**Kick-off: 2x1 stacked QSFP+ cage with its connector**

Switch builders are running out of front-panel width. They want two QSFP+ ports, one above the other, in one shielded unit on the main board. We plan for 300,000 a year.

**Modules.** Each port follows SFF-8436:
- The opening is 18.65 x 8.8 mm for a module of 18.35 x 8.5 mm.
- The latch pockets engage 29.9 mm ahead of the stop, and the mouth is at most 48.2 mm ahead of it.
- The card is 1.0 ±0.1 mm thick. Its slot is 16.6 x 1.2 mm, at least 6.5 mm deep, and centred 3.0 mm above the port floor.
- There are 38 contacts a port, at 0.8 mm pitch.

**Handling.** Technicians swap modules from the aisle, without tools, on running equipment. Insertion stays under 40 N and withdrawal under 30 N. A latched module holds against a 90 N pull, and a seated one takes a 50 N push.

**Host.** Boards reach us finished and must not be heated again. A repair shop must be able to replace the unit. We publish the board pattern and panel window ourselves. The distance from panel to board varies by ±0.25 mm. Each port needs a status light at the front, lit by LEDs on the board.

**Room.** At most 80 mm behind the mouth, 27 mm wide, 32 mm above the board's top and 4 mm below it. At most 40 g.

**Electrical.** Four lanes of 10 Gb/s a port, in pairs of 100 ±10 ohms. 0.5 A a contact, and 1 A on supply contacts.

**Shielding and heat.** The shield joins module, panel and board ground, with no opening above the board wider than 3 mm across its short side. Two 3.5 W modules are cooled by the host's front-to-rear air at 1.5 m/s. The range is -40 to +85 °C.

**Our shop.** We stamp strip and mould plastics. A mould may have one slide at most, and we cannot fill long ribs much thinner than 0.5 mm.

---

## What the loads and the card decide

The 90 N pull splits into 45 N at each side pocket. I size the latches for 125 N, or 62.5 N each, and the stops for 60 N. The module has 0.15 mm of play a side when centred and 0.3 mm when it lies against one wall, so latches and earth springs must reach further than 0.3 mm.

Length adds up from the stop: 47.8 mm to the mouth, 10.4 free behind it, 11.15 of connector at board level, 2.4 for LEDs and 0.25 of sheet. That makes 72 mm.

## Four choices that shape the stack

| Choice | Taken | Alternative | Why it loses |
|---|---|---|---|
| Joint to the board | Press-fit pins and tails | Solder | Heats a finished board again |
| Carrying 76 contacts | 19 upright moulded wafers, four contacts in each | Single contacts pushed into a housing | A bare 15.1 mm leg of 0.3 x 0.2 strip, clamped at both ends, buckles at 4π² x 110,000 x 0.0002 / 15.1² = 3.8 N, too little for pressing in a tail |
| Cage | Inverted U, with separate floor, divider and rear cover | One closed tube | The divider's hooks reach 0.6 mm past the walls' inner faces. Open walls spread to let them in; a closed tube cannot |
| Latches | Flaps cut from the walls | Four separate springs | Four more pieces, each with a joint that must carry 45 N |

A port pitch of 15.9 mm leaves 6.6 mm clear between the ports for vents, arrows and a light pipe.

## Catching and stopping a module

Each latch flap is 6.5 mm long, rooted toward the mouth and bent in by 5.5°, so it reaches 6.5 x tan 5.5° = 0.63 mm inward. With the module hard against the other wall, 0.33 mm still engages. Pushed flush, a flap of constant width would see 3 x 110,000 x 0.25 x 0.63 / (2 x 6.5²) = 610 MPa, beyond the strip's 560. I taper it from 2.4 to 1.4 mm, which brings the estimate to 540 MPa. That leaves only 4%, so set is to be tested, and the flap lengthened if it sags. End on, the tip carries 62.5 / (1.4 x 0.25) = 179 MPa. Propped by its pocket, the flap buckles at about 2.05π² x 110,000 x 0.0018 / 6.5² = 95 N.

The lower stop is a tab 10 mm wide, hanging from the divider. The divider's plates end against the connector housing, which passes the push to its posts and the rear cover. The upper port has two tabs, each 3.4 mm wide, with a bead in the roof behind each.

## Keeping 38 contacts on a card

Each beam is 11 mm long and 0.2 mm thick. A centred 1.0 mm card spreads it by 0.39 mm, with an estimated 0.65 N. Root stress is then 0.65 x 11 / (0.2 x 0.85² / 6) = 300 MPa. A 1.1 mm card against the slot's side makes that 300 x 0.52 / 0.39 = 400 MPa, which the strip we order must spring back from.

The beams lie in air. A rib between them would have to fit in a 0.6 mm gap with clearance on both sides, which is too thin for our moulds over that length. Short funnels guide the tips instead, and the beam's depth is set for the pair's impedance.

A track in the housing's roof and a comb below centre every wafer on the 0.8 mm pitch. Odd and even tails are staggered by 0.6 mm, so neighbouring holes lie √(0.8² + 0.6²) = 1.0 mm apart.

## Closing the shield

Arched fingers of 0.05 mm strip stand 0.5 mm into each mouth on all four sides. Their 6 mm arch radius limits strain when flat to 0.025 / 6 = 0.42%, in strip that springs back from 0.5%.

A conductive rubber ring on the nose is 3.2 mm thick and is squeezed to 2.55 against the panel. At ±0.25 mm the squeeze stays between 0.40 and 0.90 mm, or 12 to 28%. A welded flange backs it. The flange's lower foot hangs below the cage's underside, so I publish a board edge 6 mm behind the mouth.

Thirteen pins earth the cage: ten on the shell and three under the back wall.

## Light from the board to the arrows

The LEDs sit in the 2.4 mm behind the housing. A twin light pipe runs from them, between the ports, to two arrows in the divider's face.

## Pieces, materials and what the tools ask

| Piece | Material | Process | Demand on the shape |
|---|---|---|---|
| Shell | Phosphor bronze 0.25, nickel-plated | Progressive die | 0.5 inside bends at the springing tabs; reliefs |
| Divider, bottom plate, rear cover, flange | Nickel silver 0.25 | Progressive dies | Open seams, reliefs at bends |
| 8 EMI springs | Phosphor bronze 0.05, nickel-plated | Fine progressive dies | Gentle arches; 0.3 slots |
| 76 contacts | Phosphor bronze 0.2, gold over nickel | Progressive dies, then plating | Flat profile with one small sideways jog |
| 19 wafers | PBT-GF30 V0 | Moulded round the contacts | Steel shuts on flat beam roots |
| Housing | PBT-GF30 V0 | Injection mould, one slide | Draft along the module's path; the slide forms the underside |
| Wafer retainer | PBT-GF30 V0 | Two-plate mould | Gate sunk in a notch |
| Light pipe | Clear polycarbonate | Polished two-plate mould | Gate clear of the light's way |
| Gasket | Silicone filled with nickel graphite | Compression mould | Parted at its back face |

PBT is enough because nothing is soldered. At this volume, dies suit every sheet piece. We buy the strip for the shell and the EMI springs ready plated, but no finished components.

## Building it from the inside out

1. Mould each set of four contacts into a wafer.
2. Push the wafers into the housing, press in the retainer and snap on the light pipe.
3. Weld two springs to the divider. Hook it into the shell from below and slide it 3.5 mm forward until it snaps.
4. Snap on the bottom plate. Slide on the flange and weld it.
5. Clip on and weld the other six springs.
6. Load the connector from behind. Fit the rear cover and fold its eight hooks through the shell.
7. Stretch on the gasket, gauge both ports and test for shorts.

## Verdict against the brief

| Target | Verdict |
|---|---|
| Port, slot and contacts | Met: 18.65 x 8.8; 16.6 x 1.2 x 6.5 deep, 3.0 above the floor; 38 at 0.8 |
| Pocket to stop; mouth to stop | Met: 29.9; 47.8, or 47.95 from the spring clips |
| Room | Met: 72.4 behind the mouth, 24.2 wide, 28.4 above the board, 3.5 below (posts) |
| 40 g | About 32 g estimated, to be weighed: 8,800 mm² of sheet x 0.25 x 0.0088 = 19 g, and 13 g for the rest. With 0.4 sheet it would be 44 g |
| 90 N pull | To be tested |
| 50 N push | To be tested. The upper tabs reach an estimated 530 MPa at 60 N, in strip of 560 |
| Insertion, withdrawal | To be tested. Withdrawal is 56 contacts and fingers x 0.65 N x 0.3 friction = 11 N; insertion about 25 N |
| 100 ±10 ohms | Missed by estimate, and still to be tested: 91 to 109 for a 70 ps edge, but 88 to 112 for a 35 ps edge, which is outside. The beams' depth and the strip's width inside the wafers must be reworked until this edge too stays within 90 to 110; a deeper beam presses harder on the card, and its throat in the housing may have to be deepened to clear it. Loss and crosstalk at 10 Gb/s are to be tested |
| 0.5 and 1 A | Heating to be tested. The longest contact is about 62 milliohms, so 62 mW at 1 A |
| Openings | Met: the widest across the short side are 3.2 x 2.6, left by the divider's hooks |
| Panel float | Met: 12 to 28% squeeze |
| Board pattern, panel window | To be drawn from the model before release |
| Cooling | Not shown: the modules' temperature is to be worked out, then tested |
| -40 to +85 °C | To be tested |
| No heating; replaceable | No heating: met, by press fits. Replacement: the unit is pushed out from below; a second pressing into the same holes is to be tested |
| Status lights | Path provided; brightness to be tested |
| Mould limits | Slides: met, with one, on the housing only. Ribs: filling of the low ridges between the roof's tracks is to be tested. They taper from 0.6 mm at the root to 0.2 or less at the crest, but the tracks' depth of 0.45 less 0.15 of clearance leaves them only 0.3 high, and 0.4 at the rear. The melt thus reaches each crest straight from the roof, not along a thin rib |
| 300,000 a year | Processes suit it; cavities and press rates for 19 x 300,000 = 5.7 million wafers are to be worked out, and the rate tested |

These weak spots stay open:
- **Thin cards.** A 0.9 mm card lying against the far side of its slot gets only about 0.27 N from a beam. If contact resistance proves too high there, the beams must stand closer together.
- **Pins beside the connector.** There are none, which leaves a gap 0.65 mm high and about 23 mm long round each rear corner. That is half a wavelength near 6.4 GHz, so emissions need a test; failing it, the cage's sides must get pins there.
- **Air between the ports.** The eight face vents total 10.8 mm². At 1.5 m/s and a 15 K rise they carry off only 0.3 W, so nearly all the heat must leave through the cage's outside. If that is too little, the vents must grow or the roof take a heat sink.

One more open point, which the model below does not yet include:
- **Impedance at 35 ps.** Holds up release of the contact dies and of the moulds for wafer and housing.

design.py (build123d, millimetres) builds the pieces and their assembly, and ends with product, the parts list, where each made piece names the folder of its shop programs. Its other words: bodies: what moves as one, the first standing still; joins: how the copies of a body hold; order: each copy with the way it comes from, and how far; show: about six seconds of the product at work; stands: false if it is held, hung or bolted down; mounted: what a wall, door or bench holds; set: formed after fitting; part_of: the larger machine; limbs: a latch, tab or flap that bends as part of its piece; yearly: how many are made in a year; spec: the ratings, loads, sizes and flows of such a product; aside: pushed off its place meanwhile.

FILE: design.py
"""2x1 stacked QSFP+ cage with its press-fit connector.

The cage's origin is the middle of the mouth's lower edge; modules go in toward -x.
"""
from itertools import pairwise
from math import cos, radians, sin, tan

from build123d import *


# QSFP+ cage and connector, SFF-8436; heights are over the underside of a port's floor
PORT_W, PORT_H, MODULE_H, BOARD_Z = 18.65, 8.8, 8.5, -0.25
LATCH_TIP = -17.9  # a module's head begins 48.2 from its stop face, and stays 0.4 off the mouth
STOP, STOP_SPAN, STOP_DROP, STOP_ROOM = LATCH_TIP - 29.9, 10, 1.4, 10.4
NOSE_X, NOSE_W, NOSE_Z = STOP + 2.9, 18.2, (1, BOARD_Z + 5.35)
SLOT_W, SLOT_H, SLOT_DEEP, SLOT_Z = 16.6, 1.2, 6.5, BOARD_Z + 3.5
WAYS, WAY_PITCH, ROW_SHIFT = 19, 0.8, 0.2  # the two rows of a slot are half a pitch apart

# Cage
T, R = 0.25, 0.25  # sheet, inside radius
BEND = R + T
FOLD_R = 0.5  # inside radius in the shell's spring strip
PLAY, SEAM, SLIT = 0.05, 0.15, 0.3
FIT = 0.2  # play of moulded pieces
ROOT = 1  # flat length by which a tab runs into its sheet
PORT_PITCH = 15.9
PORTS, SIDES = (0, PORT_PITCH), (-1, 1)
W, H = PORT_W + 2 * T, PORT_PITCH + PORT_H + 2 * T
WALL_Y, ROOF_Z, MID_Z = (W - T) / 2, H - T / 2, H / 2  # middles of wall, roof and divider
CEILING_Z, FLOOR_Z = PORT_H + 1.5 * T, PORT_PITCH + T / 2  # middles of the divider's plates
ROOF_END, WALL_END, BACK = -57.8, -66.4, -72
WALL_FOOT, SKIRT_Z = 0.4, 21.5

# Vents
VENT_D, VENT_X, VENT_Y, VENT_PITCH, VENT_R = 2, -8.2, 5.15, 9.1, 0.15
VENT_ROWS = [VENT_X - k * VENT_PITCH / 2 for k in range(11)]
STAGGERED = [(x, y) for k, x in enumerate(VENT_ROWS[:9]) for y in ((0,) if k % 2 else (-VENT_Y, VENT_Y))]
REAR_VENT_X, REAR_VENT_PITCH = -52.5, 8
REAR_VENTS = [(REAR_VENT_X - k * REAR_VENT_PITCH / 2, y) for k in range(5) for y in ((0,) if k % 2 else (-VENT_Y, VENT_Y))]
ROOF_VENTS = [at for at in STAGGERED + REAR_VENTS[:3] if at != (VENT_ROWS[6], VENT_Y)]
DIVIDER_VENTS = STAGGERED[3:]
WALL_VENTS = [(x, z) for rows, levels in ((VENT_ROWS[4::2], (6.9, 21.4)), (VENT_ROWS[3::2], (3.4, 17.9))) for x in rows for z in levels]
SQUARE, SQUARE_X, SQUARE_Z, SQUARE_STEP = 1.6, -6.6, 12.65, 0.85
SQUARES, SQUARE_WAVE = 15, (0, 1, 0, -1, -2, -1)
FACE_VENT, FACE_VENT_PITCH, FACE_VENTS = (1.5, 0.9), (2.5, 2.1), (4, 2)
ARROW_Y, ARROW_W, ARROW_H = 6.9, 2.1, 2.6

# Latch flaps, stops, the roof's key tab and the board pins
LATCH_Z, LATCH_W, LATCH_TIP_W, LATCH_GAP = 3.25, 2.4, 1.4, 1
LATCH_ROOT, LATCH_ANGLE = LATCH_TIP + 6.5, 5.5
LATCH_WINDOW, LATCH_REACH = (LATCH_TIP - LATCH_GAP, LATCH_ROOT + SLIT), (LATCH_ROOT - LATCH_TIP) * tan(radians(LATCH_ANGLE))
STOP_W = 3.4
STOP_Y, STOP_WINDOW = (STOP_SPAN - STOP_W) / 2, (STOP - 1.1, STOP + 1.5)
BEAD_X, BEAD_L, BEAD_W, BEAD_H = STOP - 2.25, 0.9, 0.5, 0.25  # set back from the stop's bend
KEY_X, KEY_Y, KEY_W, KEY_L = -33.7, (6, 8.55), 2.3, 1
KEY_ANGLE = 3  # turned down so little that no module stubs on it
PIN_X, PIN_PITCH, LAST_PIN_X, PIN_SHIFT = -12.4, VENT_PITCH, -50.4, 3  # the far row is set back
PINS = {side: [PIN_X - k * PIN_PITCH - PIN_SHIFT * (side > 0) for k in range(4)] + [LAST_PIN_X] for side in SIDES}
PIN_L, PIN_W, PIN_EYE, SHOULDER_W = 2.1, 1.2, 0.55, 2.8  # press fit in plated holes of 1.05

# Divider: hooks enter the walls' windows and slide forward in their slots, until the cheeks snap into notches
HOOK_X, HOOK_W, HOOK_L, HOOK_R, HOOK_GAP, HOOK_SLIDE = -15.5, 3, 2.3, 0.9, 0.1, 3.5
HOOKS = [(HOOK_X - k * VENT_PITCH, *((CEILING_Z, 1) if k % 2 else (FLOOR_Z, -1))) for k in range(4)]
TONGUE_X, CHEEK_H, CHEEK_L = (-7.6, -4.2), 4.2, 1.1

# Bottom plate: its ears snap over lances in the walls
EARS, EAR_W, EAR_Z = (-9.6, -26.1, -35.2, -44.3), 4, 4.6
PLATE_END, RIM_X, RIM_Z = -48.6, (EARS[-1] - EAR_W / 2, EARS[0] + EAR_W / 2), 1.5
LANCE_W, LANCE_L, LANCE_Z, LANCE_ANGLE = 1.9, 1.2, 2, 25

# Rear cover: its claws arch over the shell's edge, and their square hooks are folded right through slots
SIDE_CLAWS, SIDE_CLAW_W, TOP_CLAW_Y, TOP_CLAW_W = (3.3, 11.4, 19.5), 3, 5, 3.6
CLAW_KNEE, CLAW_HOOK, CLAW_OPEN = (0.75, 0.7), (2.05, 0.45), 25  # past the shell's edge and over its sheet; stamped open by this angle
BACK_R, NOTCH_Y, NOTCH_W = 0.75, 3.5, 2.4
LAP_Z, LAP_W, LAP_L = 23, 2, 1.5  # a tab of each skirt laps round the back wall
BACK_PINS = (-5, 0, 5)  # earth the back wall and hold it to the board
RIB_X, RIB_Z = (-70.2, -62.4), (14.7, 16.4)

# Gasket and its flange
FLANGE_X, FLANGE_SIDE, FLANGE_TOP, GRIP_W, GRIP_L = -3.3, 2.5, 2.9, 5.4, 1.6
FOOT_L, FOOT_CORNER, FLARE_L, FLARE_H = 1.3, 2.2, 0.6, 0.2  # feet back the flange up to its corners, and lead it on
GASKET_X, GASKET_BASE, GASKET_LIP, GASKET_R, GASKET_EDGE = -0.1, 2, 1.6, 3.7, 1.1  # the host's panel squeezes it by a fifth, to 2.55
STRETCH = 0.2

# EMI springs: arched fingers that a module flattens; the clips are drawn into the sheet that they grip
FOIL, FOIL_R, FINGER_R = 0.05, 0.1, 0.5
ARCH_R = 6  # at a finger's root and crest, so that it springs back from lying flat
BAND_L, FINGER_L, CREST_L, FINGER_RISE, TOE_L, BITE = 3, 6.6, 3.3, 0.52, 0.5, 0.08
WIDE_FINGERS, WIDE_PITCH, SIDE_FINGERS, SIDE_PITCH = 6, 2.95, 3, 2.7
CLIP_W, CLIP_L, CLIP_Y = 3, 2.4, 6.8
DIVIDER_BAND_L, WRAP_L = 6.5, 0.7  # the divider's springs wrap round its front bends

# Connector housing, wafers and their retainer
DRAFT, ROOF_DRAFT, SHUT_OFF, WALL, LEAD_IN = 0.5, 1, 3, 1.3, 0.35
LED_ROOM = 2.4  # behind the housing, for the host's 0805 LEDs of 2 x 1.25 x 0.8, laid lengthwise
FACE_X, REAR_X = STOP - STOP_ROOM, BACK + T + LED_ROOM
WAFER_X, WAFER_NOSE_X, WAFER_NOSE_H = FACE_X - WALL, -58.9, 2.9
WAFER_T, WAFER_Z = 0.8, (BOARD_Z + 0.3, 23)  # held to the minus side: the combs of roof and retainer set the pitch
KEEL_H, KEEL_LAND, TOOTH_GAP = 0.45, 0.2, 0.15
HOUSING_W, HOUSING_TOP, ROOM_W = PORT_W - FIT / 2, H - T - PLAY, WAYS * WAY_PITCH + FIT / 2
LIP_X, COMB_X, THROAT_Z = NOSE_X - 1.6, NOSE_X - 2.6, (-1.4, NOSE_Z[1] - SLOT_Z)
GROOVE_W = (0.3, 0.6)  # funnels at the beams' tips, in place of channels with ribs too thin to mould
RETAINER_X, RETAINER_L, RETAINER_T, RETAINER_Z, RETAINER_GRIP = -64.3, 16.5, 1, 2, 0.04
GATE_NOTCH = (3.5, 0.6)  # keeps the retainer's gate scar off the board
POST_X, POST_Y, POST_D, POST_L, COLLAR_D, STANDOFF_X = -57.8, 7.9, 2, 3.45, 2.3, -61.9
STANDOFF_Y = (ROOM_W / 2 + SLIT, HOUSING_W / 2 - SEAM)
POSTS, LIFT = [(POST_X, side * POST_Y) for side in SIDES], POST_L - BOARD_Z

# Contacts
STRIP, TRACK_W = 0.2, 0.3  # with the depth of the bare beams, they give a pair its 100 ohms
BEAM_W, BEAM_Z, NECK_W, NECK_L, ANCHOR_L = 0.85, 0.71, 0.7, 0.5, 1.8
RELIEF_L = 1.5  # a beam's back slopes from here to its tip, to clear the throat's floor
CONTACT_X, CONTACT_Z, CONTACT_R = STOP - 0.1, 0.07, 0.4  # a card of 1.0 spreads each beam by 0.39, with 0.65 N
RAMP_L, TIP_Z = 1.1, (0.58, 0.76)
JOG_X = (WAFER_NOSE_X + 0.5, WAFER_NOSE_X + 1.2)
TAIL_L, TAIL_W, TAIL_EYE = 1.45, 0.56, 0.2  # press fit in plated holes of 0.46
TAIL_SHIFT, HEEL_W, HEEL_H = {"Odd": 0.3, "Even": -0.3}, 1, 0.6  # neighbours are staggered, so their holes lie 1.0 apart
ROWS = {"A": (0, -1, -60.6, 0.6), "B": (0, 1, -62.5, 2), "C": (1, -1, -66.1, 4), "D": (1, 1, -68, 5)}  # port, side of the card, tail, mitre
PINCH_D, PINCHES = 1.2, [(ROWS[row][2], z) for row, levels in (("C", (5, 11)), ("D", (8, 13.5))) for z in levels]

# Twin light pipe, from the LEDs to the back of the arrows
PIPE_T, PIPE_W, PIPE_FOOT, PIPE_HEAD = 1, 1.2, BOARD_Z + 1, 6
PIPE_X, PIPE_Y, PIPE_END = REAR_X - PLAY - PIPE_W / 2, (HOUSING_W - PIPE_T - PLAY) / 2, -T - FIT
PIPE_Z, PIPE_SLANT = MID_Z - PIPE_W / 2, (-55, -40)
TIES, TIE_L, SKID_L, SKID_H = (-38, -10), 1.6, 6, FLOOR_Z - CEILING_Z - T - FIT


def patch(u, v, mode=Mode.ADD):
    """A rectangle between two pairs of limits, in the open sketch."""
    with Locations((sum(u) / 2, sum(v) / 2)):
        Rectangle(abs(u[1] - u[0]), abs(v[1] - v[0]), mode=mode)


def about(middle, size):
    return middle - size / 2, middle + size / 2


def at_y(y):
    return Plane.XZ.offset(-y)


def band(points, t, r):
    """A band t wide along a mid-line, with inside radius r at its corners, or a list of one radius each."""
    path = [Vector(point) for point in points]
    radii = r if isinstance(r, list) else [r] * len(path)
    ways = [(b - a).normalized() for a, b in pairwise(path)]
    half = [Vector(-way.Y, way.X) * (t / 2) for way in ways]
    with BuildSketch() as shape:
        with BuildLine():
            for side in SIDES:
                at = path[0] + side * half[0]
                for k, (before, after) in enumerate(pairwise(ways)):
                    setback = (radii[k] + t / 2) * tan(radians(before.get_angle(after)) / 2)
                    leg = Line(at, path[k + 1] - setback * before + side * half[k])
                    at = path[k + 1] + setback * after + side * half[k + 1]
                    TangentArc(leg @ 1, at, tangent=before)
                Line(at, path[-1] + side * half[-1])
            for k in (0, -1):
                Line(path[k] - half[k], path[k] + half[k])
        make_face()
    return shape.sketch


def bent(plane, points, width, t=T, r=R):
    """A strip of sheet, bent along a mid-line in the plane, and width wide about the plane."""
    with BuildPart() as strip:
        with BuildSketch(plane):
            add(band(points, t, r))
        extrude(amount=width / 2, both=True)
    return strip.part


def channel(half, web, tips):
    """Mid-line of a U."""
    return [(-half, tips), (-half, web), (half, web), (half, tips)]


def needle(length, width, eye):
    """An eye-of-needle pin that hangs from the origin; it is solid only where it is narrower than its hole."""
    web, (low, high) = (width - eye) / 2, about(-0.46 * length, 0.68 * length)
    with BuildSketch(mode=Mode.PRIVATE) as opening:
        with BuildLine():
            for side in SIDES:
                SagittaArc((0, high), (0, low), side * eye / 2)
        make_face()
        fillet(opening.vertices(), eye / 5)
    with BuildSketch() as pin:
        with BuildLine():
            Polyline((0, 0), (web, 0), (web, high))
            SagittaArc((web, high), (web, low), eye / 2)
            Polyline((web, low), (0.45 * web, -length), (0, -length))
            mirror(about=Plane.YZ)
        make_face()
        add(opening.sketch, mode=Mode.SUBTRACT)
    return pin.sketch


def board_pins(places):
    """Earth pins with their shoulders, under a wall in the open sketch."""
    with Locations(*[(at, BOARD_Z) for at in places]):
        Rectangle(SHOULDER_W, WALL_FOOT - BOARD_Z, align=(Align.CENTER, Align.MIN))
        add(needle(PIN_L, PIN_W, PIN_EYE))


def hook_shape(x, z, way, grow=0.0):
    """A hook of the divider as seen on the wall; way is +1 if it points up."""
    with BuildSketch() as shape:
        patch(about(x, HOOK_W + 2 * grow), (z - way * (T / 2 + PLAY), z + way * (HOOK_L + grow)))
        fillet(shape.vertices().group_by(Axis.Y)[0 if way < 0 else -1], HOOK_R)
    return shape.sketch


def arrow(way):
    """A triangle about the origin; way is +1 if it points up."""
    w, h = way * ARROW_W / 2, way * ARROW_H / 2
    with BuildSketch() as shape:
        Polygon((-w, -h), (w, -h), (0, h), align=None)
        fillet(shape.vertices(), VENT_R)
    return shape.sketch


def claw(edge, folded=True):
    """Mid-line of a claw at the shell's edge: x, and height over the middle of the sheet."""
    knee = Vector(CLAW_KNEE)
    hook = [knee + (Vector(at) - knee).rotate(Axis.Z, 0 if folded else CLAW_OPEN) for at in (CLAW_HOOK, (CLAW_HOOK[0], -T / 2 - PLAY))]
    return [(edge - ROOT, 0), (edge + SEAM, 0), *[(edge + at.X, at.Y) for at in (knee, *hook)]]


def claw_seat(edge, middle, width, mode):
    """The notch and the slot that take a claw, in the open sketch; the hook bears on the slot's rear edge."""
    for start, end in ((0, CLAW_KNEE[0]), (CLAW_HOOK[0] - T / 2, CLAW_HOOK[0] + T / 2 + SLIT)):
        patch((edge + start, edge + end), about(middle, width + 2 * PLAY), mode)


def stop_tab(y, z, width, r=R):
    """A tab that hangs from a port's ceiling, whose middle lies at z."""
    return bent(at_y(y), [(STOP_WINDOW[0], z), (STOP - T / 2, z), (STOP - T / 2, z - T / 2 - STOP_DROP)], width, r=r)


def bead():
    with BuildPart() as form:
        for z, grow in ((0, BEAD_H), (BEAD_H, 0)):
            with BuildSketch(Plane.XY.offset(z)):
                RectangleRounded(BEAD_L + 2 * grow, BEAD_W + 2 * grow, BEAD_W / 4 + grow)
        loft(ruled=True)
    return form.part


def latch_flap(side, z):
    """Rooted toward the mouth, and tapered to spread its strain."""
    y = side * WALL_Y
    with BuildPart() as flap:
        add(bent(Plane.XY.offset(z), [(LATCH_WINDOW[1], y), (LATCH_ROOT, y), (LATCH_TIP, y - side * LATCH_REACH)], LATCH_W, r=FOLD_R))
        with BuildSketch(Plane.XZ):
            for up in SIDES:
                edge, end = z + up * LATCH_W / 2, LATCH_TIP - PLAY
                Polygon(*[(LATCH_ROOT - SLIT, edge), (end, edge), (end, z + up * LATCH_TIP_W / 2)][::up], align=None)
        extrude(amount=W, both=True, mode=Mode.SUBTRACT)
    return flap.part


def side_wall(side, lances):
    y = side * WALL_Y
    with BuildPart() as wall:
        with BuildSketch(at_y(y)):
            patch((ROOF_END, 0), (WALL_FOOT, H - FOLD_R - T))
            patch((WALL_END, ROOF_END), (WALL_FOOT, SKIRT_Z))
            patch((RIM_X[1] + SLIT, 0), (T, WALL_FOOT))
            patch((WALL_END, RIB_X[1]), RIB_Z, Mode.SUBTRACT)
            patch((-CHEEK_L - SEAM, 0), about(MID_Z, CHEEK_H + 2 * PLAY), Mode.SUBTRACT)
            patch((TONGUE_X[0] - HOOK_SLIDE - PLAY, TONGUE_X[1] + PLAY), about(CEILING_Z, T + 2 * PLAY), Mode.SUBTRACT)
            for z in SIDE_CLAWS:
                claw_seat(WALL_END, z, SIDE_CLAW_W, Mode.SUBTRACT)
            for port in PORTS:
                patch(LATCH_WINDOW, about(port + LATCH_Z, LATCH_W + 2 * SLIT), Mode.SUBTRACT)
            for x, z, way in HOOKS:
                add(hook_shape(x - HOOK_SLIDE, z, way, 2 * PLAY), mode=Mode.SUBTRACT)
                patch((x - HOOK_SLIDE, x + HOOK_W / 2), about(z, T + 2 * PLAY), Mode.SUBTRACT)
            for x in EARS * lances:
                patch(about(x, LANCE_W), (LANCE_Z, LANCE_Z + LANCE_L), Mode.SUBTRACT)
            board_pins(PINS[side])
            with Locations(*WALL_VENTS):
                Circle(VENT_D / 2, mode=Mode.SUBTRACT)
            with Locations(*[(SQUARE_X - k * VENT_PITCH / 3, SQUARE_Z + SQUARE_STEP * SQUARE_WAVE[k % 6]) for k in range(SQUARES)]):
                RectangleRounded(SQUARE, SQUARE, VENT_R, mode=Mode.SUBTRACT)
        extrude(amount=T / 2, both=True)
        lance = [(y, LANCE_Z - T), (y, LANCE_Z), (y + side * LANCE_L * sin(radians(LANCE_ANGLE)), LANCE_Z + LANCE_L * cos(radians(LANCE_ANGLE)))]
        add([latch_flap(side, port + LATCH_Z) for port in PORTS] + [bent(Plane.YZ.offset(x), lance, LANCE_W) for x in EARS * lances])
    return wall.part


def make_shell(forms=True):
    """Roof and walls; without forms, its lances and beads are left flat."""
    with BuildPart() as shell:
        add(bent(Plane.YZ.offset(ROOF_END / 2), channel(WALL_Y, ROOF_Z, H - 2 * BEND), -ROOF_END, r=FOLD_R))
        with BuildSketch(Plane.XY.offset(H)):
            with Locations(*ROOF_VENTS):
                Circle(VENT_D / 2)
            for side in SIDES:
                claw_seat(ROOF_END, side * TOP_CLAW_Y, TOP_CLAW_W, Mode.ADD)
                patch(STOP_WINDOW, about(side * STOP_Y, STOP_W + 2 * SLIT))
            patch(about(KEY_X, KEY_W + 2 * SLIT), KEY_Y)
        extrude(amount=-T, mode=Mode.SUBTRACT)
        knee = KEY_Y[1] - SLIT
        add(bent(Plane.YZ.offset(KEY_X), [(KEY_Y[1], ROOF_Z), (knee, ROOF_Z), (knee - KEY_L, ROOF_Z - KEY_L * tan(radians(KEY_ANGLE)))], KEY_W, r=FOLD_R))
        add([stop_tab(side * STOP_Y, ROOF_Z, STOP_W, FOLD_R) for side in SIDES])
        if forms:  # a bead stiffens the roof behind each stop
            for z, mode in ((H, Mode.ADD), (H - T, Mode.SUBTRACT)):
                add([Pos(BEAD_X, side * STOP_Y, z) * bead() for side in SIDES], mode=mode)
        add([side_wall(side, forms) for side in SIDES])
    return shell.part


def make_divider():
    """Floor of the upper port and ceiling of the lower, with the lower stop; its plates bear on the housing."""
    face, edge = -T / 2, (PORT_W - PLAY) / 2
    with BuildPart() as divider:
        add(bent(Plane.XZ, [(FACE_X, FLOOR_Z), (face, FLOOR_Z), (face, CEILING_Z), (FACE_X, CEILING_Z)], 2 * edge))
        with BuildSketch(Plane.XY.offset(CEILING_Z)):
            patch(STOP_WINDOW, about(0, STOP_SPAN + 2 * SLIT))
        extrude(amount=T / 2, both=True, mode=Mode.SUBTRACT)
        with BuildSketch():
            with Locations(*DIVIDER_VENTS):
                Circle(VENT_D / 2)
        extrude(amount=H, mode=Mode.SUBTRACT)
        add(stop_tab(0, CEILING_Z, STOP_SPAN))
        with BuildSketch(Plane.XY.offset(CEILING_Z)):
            patch(TONGUE_X, about(0, W))
        extrude(amount=T / 2, both=True)
        with BuildSketch(Plane.YZ):  # room for the cheeks, and their reliefs
            for side in SIDES:
                patch((side * (edge - BEND), side * edge), about(MID_Z, CHEEK_H + 2 * SLIT))
        extrude(amount=-T, mode=Mode.SUBTRACT)
        y = WALL_Y + PLAY
        add(bent(Plane.XY.offset(MID_Z), [(-CHEEK_L, -y), (face, -y), (face, y), (-CHEEK_L, y)], CHEEK_H))
        with BuildSketch(Plane.YZ):
            with Locations((0, MID_Z)):
                with GridLocations(*FACE_VENT_PITCH, *FACE_VENTS):
                    RectangleRounded(*FACE_VENT, VENT_R)
            for side in SIDES:
                with Locations((side * ARROW_Y, MID_Z)):
                    add(arrow(-side))
        extrude(amount=-T, mode=Mode.SUBTRACT)
        y = WALL_Y + T + HOOK_GAP
        for x, z, way in HOOKS:
            with BuildPart():
                add(bent(Plane.YZ.offset(x), channel(y, z, z + way * HOOK_L), HOOK_W))
                with BuildSketch(Plane.XZ):
                    add(hook_shape(x, z, way))
                extrude(amount=W, both=True, mode=Mode.INTERSECT)
    return divider.part

def make_bottom_plate():
    y = WALL_Y + T + PLAY / 2
    with BuildPart() as plate:
        add(bent(Plane.YZ.offset(sum(RIM_X) / 2), channel(y, T / 2, EAR_Z), RIM_X[1] - RIM_X[0]))
        with BuildSketch(Plane.XZ) as rim:
            patch(RIM_X, (0, RIM_Z))
            for x in EARS:
                patch(about(x, EAR_W), (0, EAR_Z))
            fillet(rim.vertices().group_by(Axis.Y)[-1], BEND)
            for x in EARS:
                patch(about(x, LANCE_W + SLIT), (LANCE_Z - SLIT / 2, LANCE_Z + LANCE_L + 2 * PLAY), Mode.SUBTRACT)
        extrude(amount=W, both=True, mode=Mode.INTERSECT)
        with BuildSketch():
            patch((PLATE_END, 0), about(0, PORT_W - 2 * SLIT))
            patch((RIM_X[1] + SLIT, 0), about(0, W))
            patch((PLATE_END, RIM_X[0] - SLIT), about(0, W))
        extrude(amount=T)
        with BuildSketch():  # the shell's pins pass through the bends
            for side in SIDES:
                for x in PINS[side]:
                    patch(about(x, SHOULDER_W + 2 * PLAY), (side * (PORT_W / 2 - SLIT), side * W))
        extrude(amount=BEND, mode=Mode.SUBTRACT)
    return plate.part


def make_rear_cover(folded=True):
    """As stamped, the claws are not yet folded."""
    back, front, edge = BACK + T / 2, ROOF_END - SEAM, WALL_END - SEAM
    with BuildPart() as cover:
        add(bent(Plane.XZ, [(back, WALL_FOOT), (back, ROOF_Z), (front, ROOF_Z)], W - 2 * (FOLD_R + T), r=BACK_R))
        skirt, start = SKIRT_Z + PLAY, BACK + BACK_R + T
        add(bent(Plane.YZ.offset((start + front) / 2), channel(WALL_Y, ROOF_Z, skirt), front - start, r=FOLD_R))
        add(bent(Plane.XY.offset((WALL_FOOT + SKIRT_Z) / 2), [(edge, -WALL_Y), (back, -WALL_Y), (back, WALL_Y), (edge, WALL_Y)], SKIRT_Z - WALL_FOOT))
        for side in SIDES:
            add(bent(at_y(side * TOP_CLAW_Y), [(x, ROOF_Z + up) for x, up in claw(ROOF_END, folded)], TOP_CLAW_W))
            lap = back - T - HOOK_GAP
            add(bent(Plane.XY.offset(LAP_Z), [(start + ROOT, side * WALL_Y), (lap, side * WALL_Y), (lap, side * (WALL_Y - LAP_L))], LAP_W))
            for z in SIDE_CLAWS:
                add(bent(Plane.XY.offset(z), [(x, side * (WALL_Y + out)) for x, out in claw(WALL_END, folded)], SIDE_CLAW_W))
        with BuildSketch(Plane.YZ.offset(BACK)):
            board_pins(BACK_PINS)
        extrude(amount=T)
        with BuildSketch(Plane.XZ):
            patch((RIB_X[0], edge), RIB_Z)
        extrude(amount=W, both=True, mode=Mode.SUBTRACT)
        with BuildSketch(Plane.XY.offset(H)):
            with Locations(*REAR_VENTS[3:]):
                Circle(VENT_D / 2)
            for side in SIDES:
                patch((BACK, start), about(side * NOTCH_Y, NOTCH_W))
        extrude(amount=-BACK_R - T, mode=Mode.SUBTRACT)
    return cover.part


def make_flange():
    x = FLANGE_X - T / 2
    with BuildPart() as flange:
        with BuildSketch(Plane.YZ.offset(x)):
            with Locations((0, MID_Z)):
                RectangleRounded(W + 2 * FLANGE_SIDE, H + 2 * FLANGE_TOP, BEND)
                Rectangle(W + 2 * PLAY, H + 2 * PLAY, mode=Mode.SUBTRACT)
        extrude(amount=T / 2, both=True)
        for k, (across, along, rim) in enumerate([(W, H, FLANGE_SIDE), (H, W, FLANGE_TOP)] * 2):
            plane = Plane(Location((0, 0, MID_Z), (90 * k, 0, 0)))
            inner, outer, foot = (across + T) / 2, (across - T) / 2 + rim, along - 2 * FOOT_CORNER
            for middle, width in ((inner, foot), (outer, GRIP_W)):  # reliefs
                with BuildSketch(plane):
                    patch(about(x, T), about(middle, 2 * BEND + T))
                extrude(amount=width / 2 + SLIT, both=True, mode=Mode.SUBTRACT)
            add(bent(plane, [(x - FOOT_L - FLARE_L, inner + FLARE_H), (x - FOOT_L, inner), (x, inner), (x, inner + ROOT)], foot))  # lies on the cage
            add(bent(plane, [(x, outer - ROOT), (x, outer), (x + GRIP_L, outer)], GRIP_W))  # guards the gasket
    return flange.part


def make_gasket():
    with BuildPart() as gasket:
        for x, rim, r in ((FLANGE_X, GASKET_BASE, GASKET_R), (GASKET_X, GASKET_LIP, GASKET_R - GASKET_BASE + GASKET_LIP)):
            with BuildSketch(Plane.YZ.offset(x)):
                with Locations((0, MID_Z)):
                    RectangleRounded(W + 2 * rim, H + 2 * rim, r)
        loft(ruled=True)
        fillet(gasket.edges().group_by(Axis.X)[-1], GASKET_EDGE)
        with BuildSketch(Plane.YZ):
            with Locations((0, MID_Z)):
                RectangleRounded(W - 2 * STRETCH, H - 2 * STRETCH, BEND)
        extrude(amount=FLANGE_X, mode=Mode.SUBTRACT)
    return gasket.part


def make_spring(fingers, pitch, band_l=BAND_L, clips=()):
    """Lies on z = 0 with its fingers toward -x; its clips, or else its whole front edge, go round the sheet under it."""
    z, toe, edge = FOIL / 2, -band_l - FINGER_L, FOIL_R + FOIL / 2
    front = [(0, z)] if clips else [(z, -WRAP_L), (z, z)]
    finger = [*front, (-band_l, z), (-band_l - CREST_L, z + FINGER_RISE), (toe, z), (toe - TOE_L, z + FOIL)]
    radii = [FINGER_R] * (len(front) - 1) + [ARCH_R, ARCH_R, FINGER_R]
    clip = [(-ROOT, z), (edge, z), (edge, -T - z), (-CLIP_L, BITE - T - z), (-CLIP_L - TOE_L, -T - z - FOIL)]
    with BuildPart() as spring:
        add(bent(Plane.XZ, finger, fingers * pitch - SLIT, FOIL, radii))
        with BuildSketch():
            with GridLocations(0, pitch, 1, fingers - 1):
                patch((toe - 2 * TOE_L, 2 * SLIT - band_l), about(0, SLIT))
        extrude(amount=FINGER_L, both=True, mode=Mode.SUBTRACT)
        for y in clips:
            add(bent(at_y(y), clip, CLIP_W, FOIL, FOIL_R))
    return spring.part


def make_mouth_spring():
    return make_spring(WIDE_FINGERS, WIDE_PITCH, clips=(-CLIP_Y, CLIP_Y))


def make_divider_spring():
    return make_spring(WIDE_FINGERS, WIDE_PITCH, DIVIDER_BAND_L)


def make_side_spring():
    return make_spring(SIDE_FINGERS, SIDE_PITCH, clips=(0,))


def slot_planes(x):
    return [Plane(origin=(x, 0, port + SLOT_Z), x_dir=(0, 1, 0), z_dir=(1, 0, 0)) for port in PORTS]


def keel(way):
    """Section of a wafer's tapered edge, standing on the origin; way is +1 if it points up."""
    with BuildSketch() as shape:
        Polygon(*[(-WAFER_T / 2, 0), (WAFER_T / 2, 0), (KEEL_LAND / 2, way * KEEL_H), (-KEEL_LAND / 2, way * KEEL_H)][::way], align=None)
    return shape.sketch


def along_roof(section, start, end):
    """Draws a section at the wafers' top edge from x = start back to end, rising with the roof's draft."""
    way = Vector(-1, 0, tan(radians(ROOF_DRAFT)))
    return extrude(Pos(way * (WAFER_X - start)) * (Plane.YZ.offset(WAFER_X) * section), amount=(start - end) * way.length, dir=way, mode=Mode.PRIVATE)


def wafer_room():
    """The hollow of the housing: open behind and below, with a track in the roof for each wafer and a throat to each card slot."""
    with BuildPart() as room:
        with BuildSketch(Plane.YZ.offset(WAFER_X)):
            patch(about(0, ROOM_W), (0, WAFER_Z[1] + TOOTH_GAP))
        extrude(amount=RIB_X[0] - WAFER_X, taper=-DRAFT)
        with BuildSketch(mode=Mode.PRIVATE) as tracks:
            with Locations((0, WAFER_Z[1])), GridLocations(WAY_PITCH, 0, WAYS, 1):
                add(keel(1))
        add(along_roof(tracks.sketch, WAFER_X, RIB_X[0]))
        with BuildSketch(Plane.YZ.offset(RIB_X[0])):  # the light pipe's legs and the LEDs stand here
            patch(about(0, W), (0, MID_Z + PIPE_W))
        extrude(amount=REAR_X - RIB_X[0])
        split(bisect_by=Plane.XY.offset(WALL_FOOT))
        draft, lean = ((COMB_X - WAFER_X) * tan(radians(angle)) for angle in (DRAFT, SHUT_OFF))
        floor, top = THROAT_Z
        for front, back in zip(slot_planes(COMB_X), slot_planes(WAFER_X)):  # throats, open above where a roof would be too thin
            with BuildSketch(front):
                patch(about(0, ROOM_W - 2 * draft), (floor, top))
            with BuildSketch(back):
                patch(about(0, ROOM_W), (floor - draft, top + lean))
            loft(ruled=True)
        for side, depth in zip(SIDES, THROAT_Z):  # a funnel guides each beam's tip
            with BuildPart(mode=Mode.PRIVATE) as groove:
                for x, width in zip((LIP_X, COMB_X), GROOVE_W):
                    with BuildSketch(Plane.YZ.offset(x)):
                        patch(about(side * ROW_SHIFT, width), (side * SLOT_H / 4, depth - side * (x - COMB_X) * tan(radians(SHUT_OFF))))
                loft(ruled=True)
            with Locations(*[(0, 0, port + SLOT_Z) for port in PORTS]), GridLocations(0, WAY_PITCH, 1, WAYS):
                add(groove.part)
    return room.part


def card_slots():
    with BuildPart() as slots:
        with BuildSketch(*slot_planes(NOSE_X - SLOT_DEEP)):
            Rectangle(SLOT_W, SLOT_H)
        extrude(amount=SLOT_DEEP, taper=-DRAFT)
        with BuildSketch(*slot_planes(NOSE_X - LEAD_IN)):
            Rectangle(SLOT_W, SLOT_H)
        extrude(amount=LEAD_IN, taper=-45)
    return slots.part


def retainer_seat():
    """The pockets in the housing's walls that grip the retainer, with their lead-in."""
    width = RETAINER_T - RETAINER_GRIP
    with BuildPart() as seat:
        with BuildSketch(Plane.XZ):
            patch(about(RETAINER_X, width), (BOARD_Z, RETAINER_Z + KEEL_H - TOOTH_GAP))
            with Locations((RETAINER_X, BOARD_Z)):
                Trapezoid(width + 2 * LEAD_IN, LEAD_IN, 45, align=(Align.CENTER, Align.MIN))
        extrude(amount=(RETAINER_L - RETAINER_GRIP) / 2, both=True)
    return seat.part


def make_housing():
    with BuildPart() as housing:
        with BuildSketch(Plane.YZ.offset(RIB_X[0])) as section:
            patch(about(0, HOUSING_W), (0, HOUSING_TOP))
            fillet(section.vertices().group_by(Axis.Y)[-1], BEND)
            for side in SIDES:  # grooves for the light pipe
                patch((side * (PIPE_Y - PIPE_T / 2), side * W), about(MID_Z, PIPE_W + FIT / 2), Mode.SUBTRACT)
        extrude(amount=FACE_X - RIB_X[0], taper=DRAFT)
        with BuildSketch(Plane.YZ.offset(FACE_X)):  # a plinth under the lower nose carries the posts
            patch(about(0, NOSE_W), (0, NOSE_Z[0] + FIT))
        extrude(amount=POST_X + COLLAR_D / 2 + SEAM - FACE_X)
        split(bisect_by=Plane.XY.offset(WALL_FOOT))
        with BuildSketch(Plane.YZ.offset(RIB_X[0])):  # ribs, held end to end in the slots of shell and cover
            patch(about(0, W), (RIB_Z[0] + FIT / 2, RIB_Z[1] - FIT / 2))
        extrude(amount=RIB_X[1] - RIB_X[0], taper=DRAFT)
        with BuildSketch(Plane.YZ.offset(FACE_X)):  # noses
            for port in PORTS:
                patch(about(0, NOSE_W), (port + NOSE_Z[0], port + NOSE_Z[1]))
        extrude(amount=NOSE_X - FACE_X, taper=DRAFT)
        with BuildSketch(Plane.XY.offset(BOARD_Z)):  # stand-offs, and collars of the posts
            for side in SIDES:
                patch((REAR_X, STANDOFF_X), [side * y for y in STANDOFF_Y])
            with Locations(*POSTS):
                Circle(COLLAR_D / 2)
        extrude(amount=WALL_FOOT - BOARD_Z)
        with BuildSketch(Plane.XY.offset(BOARD_Z)):
            with Locations(*POSTS):
                Circle(POST_D / 2)
        extrude(amount=-POST_L, taper=DRAFT)
        chamfer(housing.edges().group_by(Axis.Z)[0], LEAD_IN)
        add([wafer_room(), card_slots(), retainer_seat()], mode=Mode.SUBTRACT)
    return housing.part


def track(row):
    """Mid-line of a contact, from the wafer's nose to the board."""
    port, side, x, mitre = ROWS[row]
    z = PORTS[port] + SLOT_Z + side * BEAM_Z
    return [(WAFER_NOSE_X, z), (x + mitre, z), (x, z - mitre), (x, BOARD_Z)]


def make_contact(row, kind="Odd"):
    """Lies about y = 0; its tapered beam is set over to its row's side, and its heel takes the force of pressing in."""
    port, side, tail, _ = ROWS[row]
    card, y = PORTS[port] + SLOT_Z, side * ROW_SHIFT
    (inner, outer), neck, tip = about(BEAM_Z, BEAM_W), CONTACT_X - NECK_L, CONTACT_X + RAMP_L
    anchor = [(WAFER_NOSE_X - ANCHOR_L, z) for z in about(BEAM_Z, STRIP)]
    beam = [anchor[0], (WAFER_NOSE_X, inner), (neck, inner), (CONTACT_X, CONTACT_Z), *[(tip, z) for z in TIP_Z], (CONTACT_X - RELIEF_L, inner + NECK_W), (WAFER_NOSE_X, outer), anchor[1]]
    with BuildPart() as contact:
        with BuildSketch(Plane.XZ) as profile:
            Polygon(*[(x, card + side * z) for x, z in beam[::side]], align=None)
            fillet(profile.vertices().filter_by_position(Axis.X, CONTACT_X, CONTACT_X), CONTACT_R)
            add(band(track(row), TRACK_W, TRACK_W))
            patch(about(tail, HEEL_W), (BOARD_Z, BOARD_Z + HEEL_H))
            with Locations((tail + TAIL_SHIFT[kind], BOARD_Z)):
                add(needle(TAIL_L, TAIL_W, TAIL_EYE))
        extrude(amount=WAY_PITCH, both=True)
        add(bent(Plane.XY, [(BACK, 0), (JOG_X[0], 0), (JOG_X[1], y), (NOSE_X, y)], 2 * H, STRIP, 2 * STRIP), mode=Mode.INTERSECT)
    return contact.part


def make_wafer(contacts):
    """Its top edge runs in a track of the housing's roof; the retainer keys it beside the tails."""
    front, notch = WAFER_X - PLAY, RETAINER_T + RETAINER_GRIP
    with BuildPart() as wafer:
        with BuildSketch(Plane.XZ) as profile:
            patch((REAR_X, front), WAFER_Z)
            patch(about(RETAINER_X, notch), (BOARD_Z, RETAINER_Z + KEEL_H), Mode.SUBTRACT)
            chamfer(profile.vertices().group_by(Axis.Y)[0], FIT)
            for port in PORTS:
                patch((front, WAFER_NOSE_X), about(port + SLOT_Z, WAFER_NOSE_H))
            with Locations(*PINCHES):  # the mould pinches the long contacts here
                Circle(PINCH_D / 2, mode=Mode.SUBTRACT)
        extrude(amount=WAFER_T / 2, both=True)
        with BuildSketch(mode=Mode.PRIVATE) as edge:
            with Locations((0, WAFER_Z[1])):
                add(keel(1))
                Rectangle(WAFER_T, KEEL_H, align=(Align.CENTER, Align.MAX))
        add(along_roof(edge.sketch, front, REAR_X))
        with BuildSketch(Plane.YZ.offset(RETAINER_X)):
            with Locations((0, RETAINER_Z + KEEL_H)):
                add(keel(-1))
        extrude(amount=notch / 2, both=True)
        add(contacts, mode=Mode.SUBTRACT)
    return wafer.part


def make_retainer():
    """A comb that is pressed up into the housing's walls; it locks every wafer in and centres it on its pitch."""
    with BuildPart() as retainer:
        with BuildSketch(Plane.YZ):
            patch(about(0, RETAINER_L), (BOARD_Z, RETAINER_Z + KEEL_H - TOOTH_GAP))
            with Locations((0, RETAINER_Z + KEEL_H)), GridLocations(WAY_PITCH, 0, WAYS, 1):
                add(keel(-1), mode=Mode.SUBTRACT)
            patch(about(0, GATE_NOTCH[0]), (BOARD_Z, BOARD_Z + GATE_NOTCH[1]), Mode.SUBTRACT)
        extrude(amount=RETAINER_T / 2, both=True)
    return retainer.part


def make_light_pipe():
    """Its arms lie in the housing's grooves and its legs snap in behind it; ties and a skid guide it inside the divider."""
    start = PIPE_X - PIPE_W / 2
    rows = [(start, PIPE_Y, PIPE_T, PIPE_W), (PIPE_SLANT[0], PIPE_Y, PIPE_T, PIPE_W), (PIPE_SLANT[1], ARROW_Y, PIPE_T, PIPE_W),
            (PIPE_END - PIPE_HEAD, ARROW_Y, PIPE_T, PIPE_W), (PIPE_END, ARROW_Y, ARROW_W + FIT, ARROW_H + FIT)]
    with BuildPart() as pipe:
        for x, y, across, high in rows:
            with BuildSketch(Plane.YZ.offset(x)):
                patch(about(y, across), about(MID_Z, high))
        loft(ruled=True)
        with BuildSketch(Plane.XY.offset(PIPE_Z)):
            patch(about(PIPE_X, PIPE_W), about(PIPE_Y, PIPE_T))
        extrude(amount=PIPE_FOOT - PIPE_Z, taper=DRAFT)
        with BuildSketch(Plane.XZ):  # mirror that turns the light
            Polygon((start, PIPE_Z), (start + PIPE_W, PIPE_Z + PIPE_W), (start, PIPE_Z + PIPE_W), align=None)
        extrude(amount=W, both=True, mode=Mode.SUBTRACT)
        mirror(about=Plane.XZ)
        with BuildSketch(Plane.XY.offset(PIPE_Z)) as ties:
            for x, span in zip(TIES, (2 * PIPE_Y, 2 * PIPE_Y + PIPE_T)):  # the rear one leaves room for its gate scar
                patch(about(x, TIE_L), about(0, span))
            chamfer([corner for tie in ties.faces() for corner in tie.vertices().group_by(Axis.X)[-1]], TIE_L / 3)
            for side in SIDES:  # lugs bear on the housing's face
                patch((FACE_X + PLAY, FACE_X + TIE_L), (side * (PIPE_Y - 1.5 * PIPE_T), side * PIPE_Y))
        extrude(amount=PIPE_T)
        for z, length, across in ((MID_Z - SKID_H / 2, PIPE_T, PIPE_T), (PIPE_Z, SKID_L, PIPE_T + FIT), (MID_Z + SKID_H / 2, PIPE_T, PIPE_T)):
            with BuildSketch(Plane.XY.offset(z)):
                patch(about(TIES[-1], length), about(0, across))
        loft(ruled=True)
    return pipe.part


if __name__ == "__main__":
    cage = Location((0, 0, LIFT))
    odd, even = ({row: make_contact(row, kind) for row in ROWS} for kind in TAIL_SHIFT)
    wafer = make_wafer(list(odd.values()))
    mouth_spring, divider_spring, side_spring = make_mouth_spring(), make_divider_spring(), make_side_spring()
    ways = [cage * place for place in GridLocations(0, WAY_PITCH, 1, WAYS)]
    assembly = Compound(children=[
        cage * make_shell(),  # Shell-1
        cage * make_divider(),  # Divider-1
        cage * make_bottom_plate(),  # Bottom plate-1
        cage * make_rear_cover(),  # Rear cover-1
        cage * make_flange(),  # Gasket flange-1
        cage * make_gasket(),  # Gasket-1
        cage * Pos(0, 0, T) * mouth_spring,  # Mouth EMI spring-1
        cage * Pos(0, 0, H - T) * Rot(180, 0, 0) * mouth_spring,  # Mouth EMI spring-2
        cage * Pos(0, 0, FLOOR_Z + T / 2) * divider_spring,  # Divider EMI spring-1
        cage * Pos(0, 0, CEILING_Z - T / 2) * Rot(180, 0, 0) * divider_spring,  # Divider EMI spring-2
        *[cage * Pos(0, side * PORT_W / 2, port + T + PORT_H / 2) * Rot(side * 90, 0, 0) * side_spring for port in PORTS for side in SIDES],  # Side EMI spring
        cage * make_housing(),  # Connector housing-1
        *[way * wafer for way in ways],  # Wafer
        *[way * odd["A"] for way in ways[::2]],  # Odd contact A
        *[way * odd["B"] for way in ways[::2]],  # Odd contact B
        *[way * odd["C"] for way in ways[::2]],  # Odd contact C
        *[way * odd["D"] for way in ways[::2]],  # Odd contact D
        *[way * even["A"] for way in ways[1::2]],  # Even contact A
        *[way * even["B"] for way in ways[1::2]],  # Even contact B
        *[way * even["C"] for way in ways[1::2]],  # Even contact C
        *[way * even["D"] for way in ways[1::2]],  # Even contact D
        cage * Pos(RETAINER_X, 0, 0) * make_retainer(),  # Wafer retainer-1
        cage * make_light_pipe(),  # Light pipe-1
    ])

STAMPED = {"material": "nickel silver", "finish": "nickel"}
SPRUNG = {"material": "phosphor bronze", "finish": "nickel"}  # strip bought plated, and laser welded through its nickel
SPRING = {**SPRUNG, "flexible": True}
CONTACTS = {n: {row: f"{'Odd' if n % 2 else 'Even'} contact {row}-{(n + 1) // 2}" for row in ROWS} for n in range(1, WAYS + 1)}
SIDE_SPRINGS = [f"Side EMI spring-{n}" for n in range(1, 5)]
CLIPPED = {"Mouth EMI spring-1": "Bottom plate-1", "Mouth EMI spring-2": "Shell-1", **dict.fromkeys(SIDE_SPRINGS, "Shell-1")}
LATCHES = [(f"{level} {hand} latch", port, side) for level, port in zip(("lower", "upper"), PORTS) for hand, side in zip(("left", "right"), SIDES)]

product = {
    "name": "2x1 stacked QSFP+ cage with connector",
    "yearly": 300000,
    "part_of": "network switch",
    "stands": False,
    "mounted": ["Shell-1"],  # the host's board also holds the cover's pins, the housing's posts and the contacts' tails
    "pieces": {
        "Shell": {"folder": "shell", **SPRUNG},
        "Divider": {"folder": "divider", **STAMPED},
        "Bottom plate": {"folder": "bottom_plate", **STAMPED},
        "Rear cover": {"folder": "rear_cover", **STAMPED, "set": True},
        "Gasket flange": {"folder": "gasket_flange", **STAMPED},
        "Gasket": {"folder": "gasket", "material": "silicone", "finish": "black rubber"},  # filled with nickel graphite
        "Mouth EMI spring": {"folder": "mouth_spring", **SPRING},
        "Divider EMI spring": {"folder": "divider_spring", **SPRING},
        "Side EMI spring": {"folder": "side_spring", **SPRING},
        "Connector housing": {"folder": "housing", "material": "PBT-GF30 V0", "finish": "black plastic"},
        "Wafer": {"folder": "wafer", "material": "PBT-GF30 V0", "finish": "black plastic"},
        **{f"{kind} contact {row}": {"folder": f"{kind}_contact_{row}".lower(), "material": "phosphor bronze", "finish": "gold"} for kind in TAIL_SHIFT for row in ROWS},
        "Wafer retainer": {"folder": "retainer", "material": "PBT-GF30 V0", "finish": "black plastic"},
        "Light pipe": {"folder": "light_pipe", "material": "PC", "finish": "clear"},
    },
    "bodies": {"cage": ["Shell-1"]},
    "joins": [
        ["Divider-1", "Shell-1", "snap"],  # its hooks carry it, and its cheeks snap
        ["Bottom plate-1", "Shell-1", "snap"],
        ["Rear cover-1", "Shell-1", "stake"],  # hooks folded through slots
        *[["Gasket flange-1", sheet, "weld"] for sheet in ("Shell-1", "Bottom plate-1")],  # laser spots on its feet
        ["Gasket-1", "Shell-1", "press"],  # stretched on, then trapped between the flange and the host's panel
        *[[spring, sheet, how] for spring, sheet in CLIPPED.items() for how in ("clamp", "weld")],  # clipped on, then laser spots
        *[[f"Divider EMI spring-{n}", "Divider-1", "weld"] for n in (1, 2)],  # laser spots on the band
        ["Wafer retainer-1", "Connector housing-1", "press"],
        ["Light pipe-1", "Connector housing-1", "snap"],
        *[[f"Wafer-{n}", contact, "overmould"] for n in CONTACTS for contact in CONTACTS[n].values()],
    ],
    "limbs": [
        {"name": name, "of": "Shell-1", "at": [LATCH_ROOT, side * WALL_Y, port + LATCH_Z], "axis": [0, 0, -side], "range": [0, LATCH_ANGLE],
         "box": list(zip((LATCH_TIP - T, LATCH_ROOT), about(side * PORT_W / 2, 3), about(port + LATCH_Z, LATCH_W + SLIT)))}
        for name, port, side in LATCHES
    ],
    "order": [
        *[{"group": f"wafer {n}", "steps": [{"put": [CONTACTS[n][row] for row in "AC"]}, {"put": [CONTACTS[n][row] for row in "BD"], "from": [0, 1, 0], "travel": 2}, {"put": [f"Wafer-{n}"], "from": [0, 1, 0], "travel": 2}]} for n in CONTACTS],
        {"group": "connector", "steps": [
            {"put": ["Connector housing-1"]},
            *[{"put": [f"@wafer {n}"], "from": [-1, 0, 0], "travel": 30} for n in CONTACTS],
            {"put": ["Wafer retainer-1"], "from": [0, 0, -1], "travel": 6},
            {"put": ["Light pipe-1"], "from": [1, 0, 0], "travel": 30},
        ]},
        {"group": "divider", "steps": [
            {"put": ["Divider-1"]},
            {"put": ["Divider EMI spring-1"], "from": [0, 0, 1], "travel": 5},
            {"put": ["Divider EMI spring-2"], "from": [0, 0, -1], "travel": 5},
        ]},
        {"put": ["Shell-1"]},
        {"put": ["@divider"], "path": [[-HOOK_SLIDE, 0, 0], [0, 0, -20]], "aside": {name: [0, side * LATCH_REACH, 0] for name, _, side in LATCHES}},
        {"put": ["Bottom plate-1"], "from": [0, 0, -1], "travel": 10},
        {"put": ["Gasket flange-1"], "from": [1, 0, 0], "travel": 10},
        {"put": ["Mouth EMI spring-1", "Mouth EMI spring-2"], "from": [1, 0, 0], "travel": 12},
        {"put": SIDE_SPRINGS, "from": [1, 0, 0], "travel": 12},
        {"put": ["@connector"], "from": [-1, 0, 0], "travel": 75},
        {"put": ["Rear cover-1"], "from": [-1, 0, 0], "travel": 20},
        {"put": ["Gasket-1"], "from": [1, 0, 0], "travel": 8},
    ],
    "show": [
        {"move": {name: angle for name, port, _ in LATCHES if port == used}, "seconds": seconds}
        for used in PORTS for angle, seconds in ((LATCH_ANGLE, 1.2), (0, 0.4), (LATCH_ANGLE, 0.8), (0, 0.6))
    ],
    "spec": {
        "mates": [["Shell-1", "QSFP cage"]],
        "air": {"in": [1, 0, 0], "watts": 7, "rise": 15},  # two modules of 3.5 W; the host's fans draw air through its panel, along the cage and through its vents
        "amps": dict.fromkeys([*CONTACTS[10].values(), CONTACTS[11]["B"], CONTACTS[11]["D"]], 1),  # supply contacts
        "volts": 3.3,
        "celsius": [-40, 85],
        "loads": [
            # 125 N on a latched module: the corners of its pockets prop the flaps' tips, and push along them
            *[{"on": "Shell-1", "newtons": 125 / 2, "way": [1, side * tan(radians(LATCH_ANGLE)), 0], "at": [LATCH_TIP, side * (WALL_Y - LATCH_REACH), LIFT + PORT_PITCH + LATCH_Z]} for side in SIDES],
            # 60 N on a module that is home: the top of its stop face bears on the tabs
            {"on": "Divider-1", "newtons": 60, "way": [-1, 0, 0], "at": [STOP, 0, LIFT + T + MODULE_H]},
            *[{"on": "Shell-1", "newtons": 60 / 2, "way": [-1, 0, 0], "at": [STOP, side * STOP_Y, LIFT + PORT_PITCH + T + MODULE_H]} for side in SIDES],
        ],
    },
}
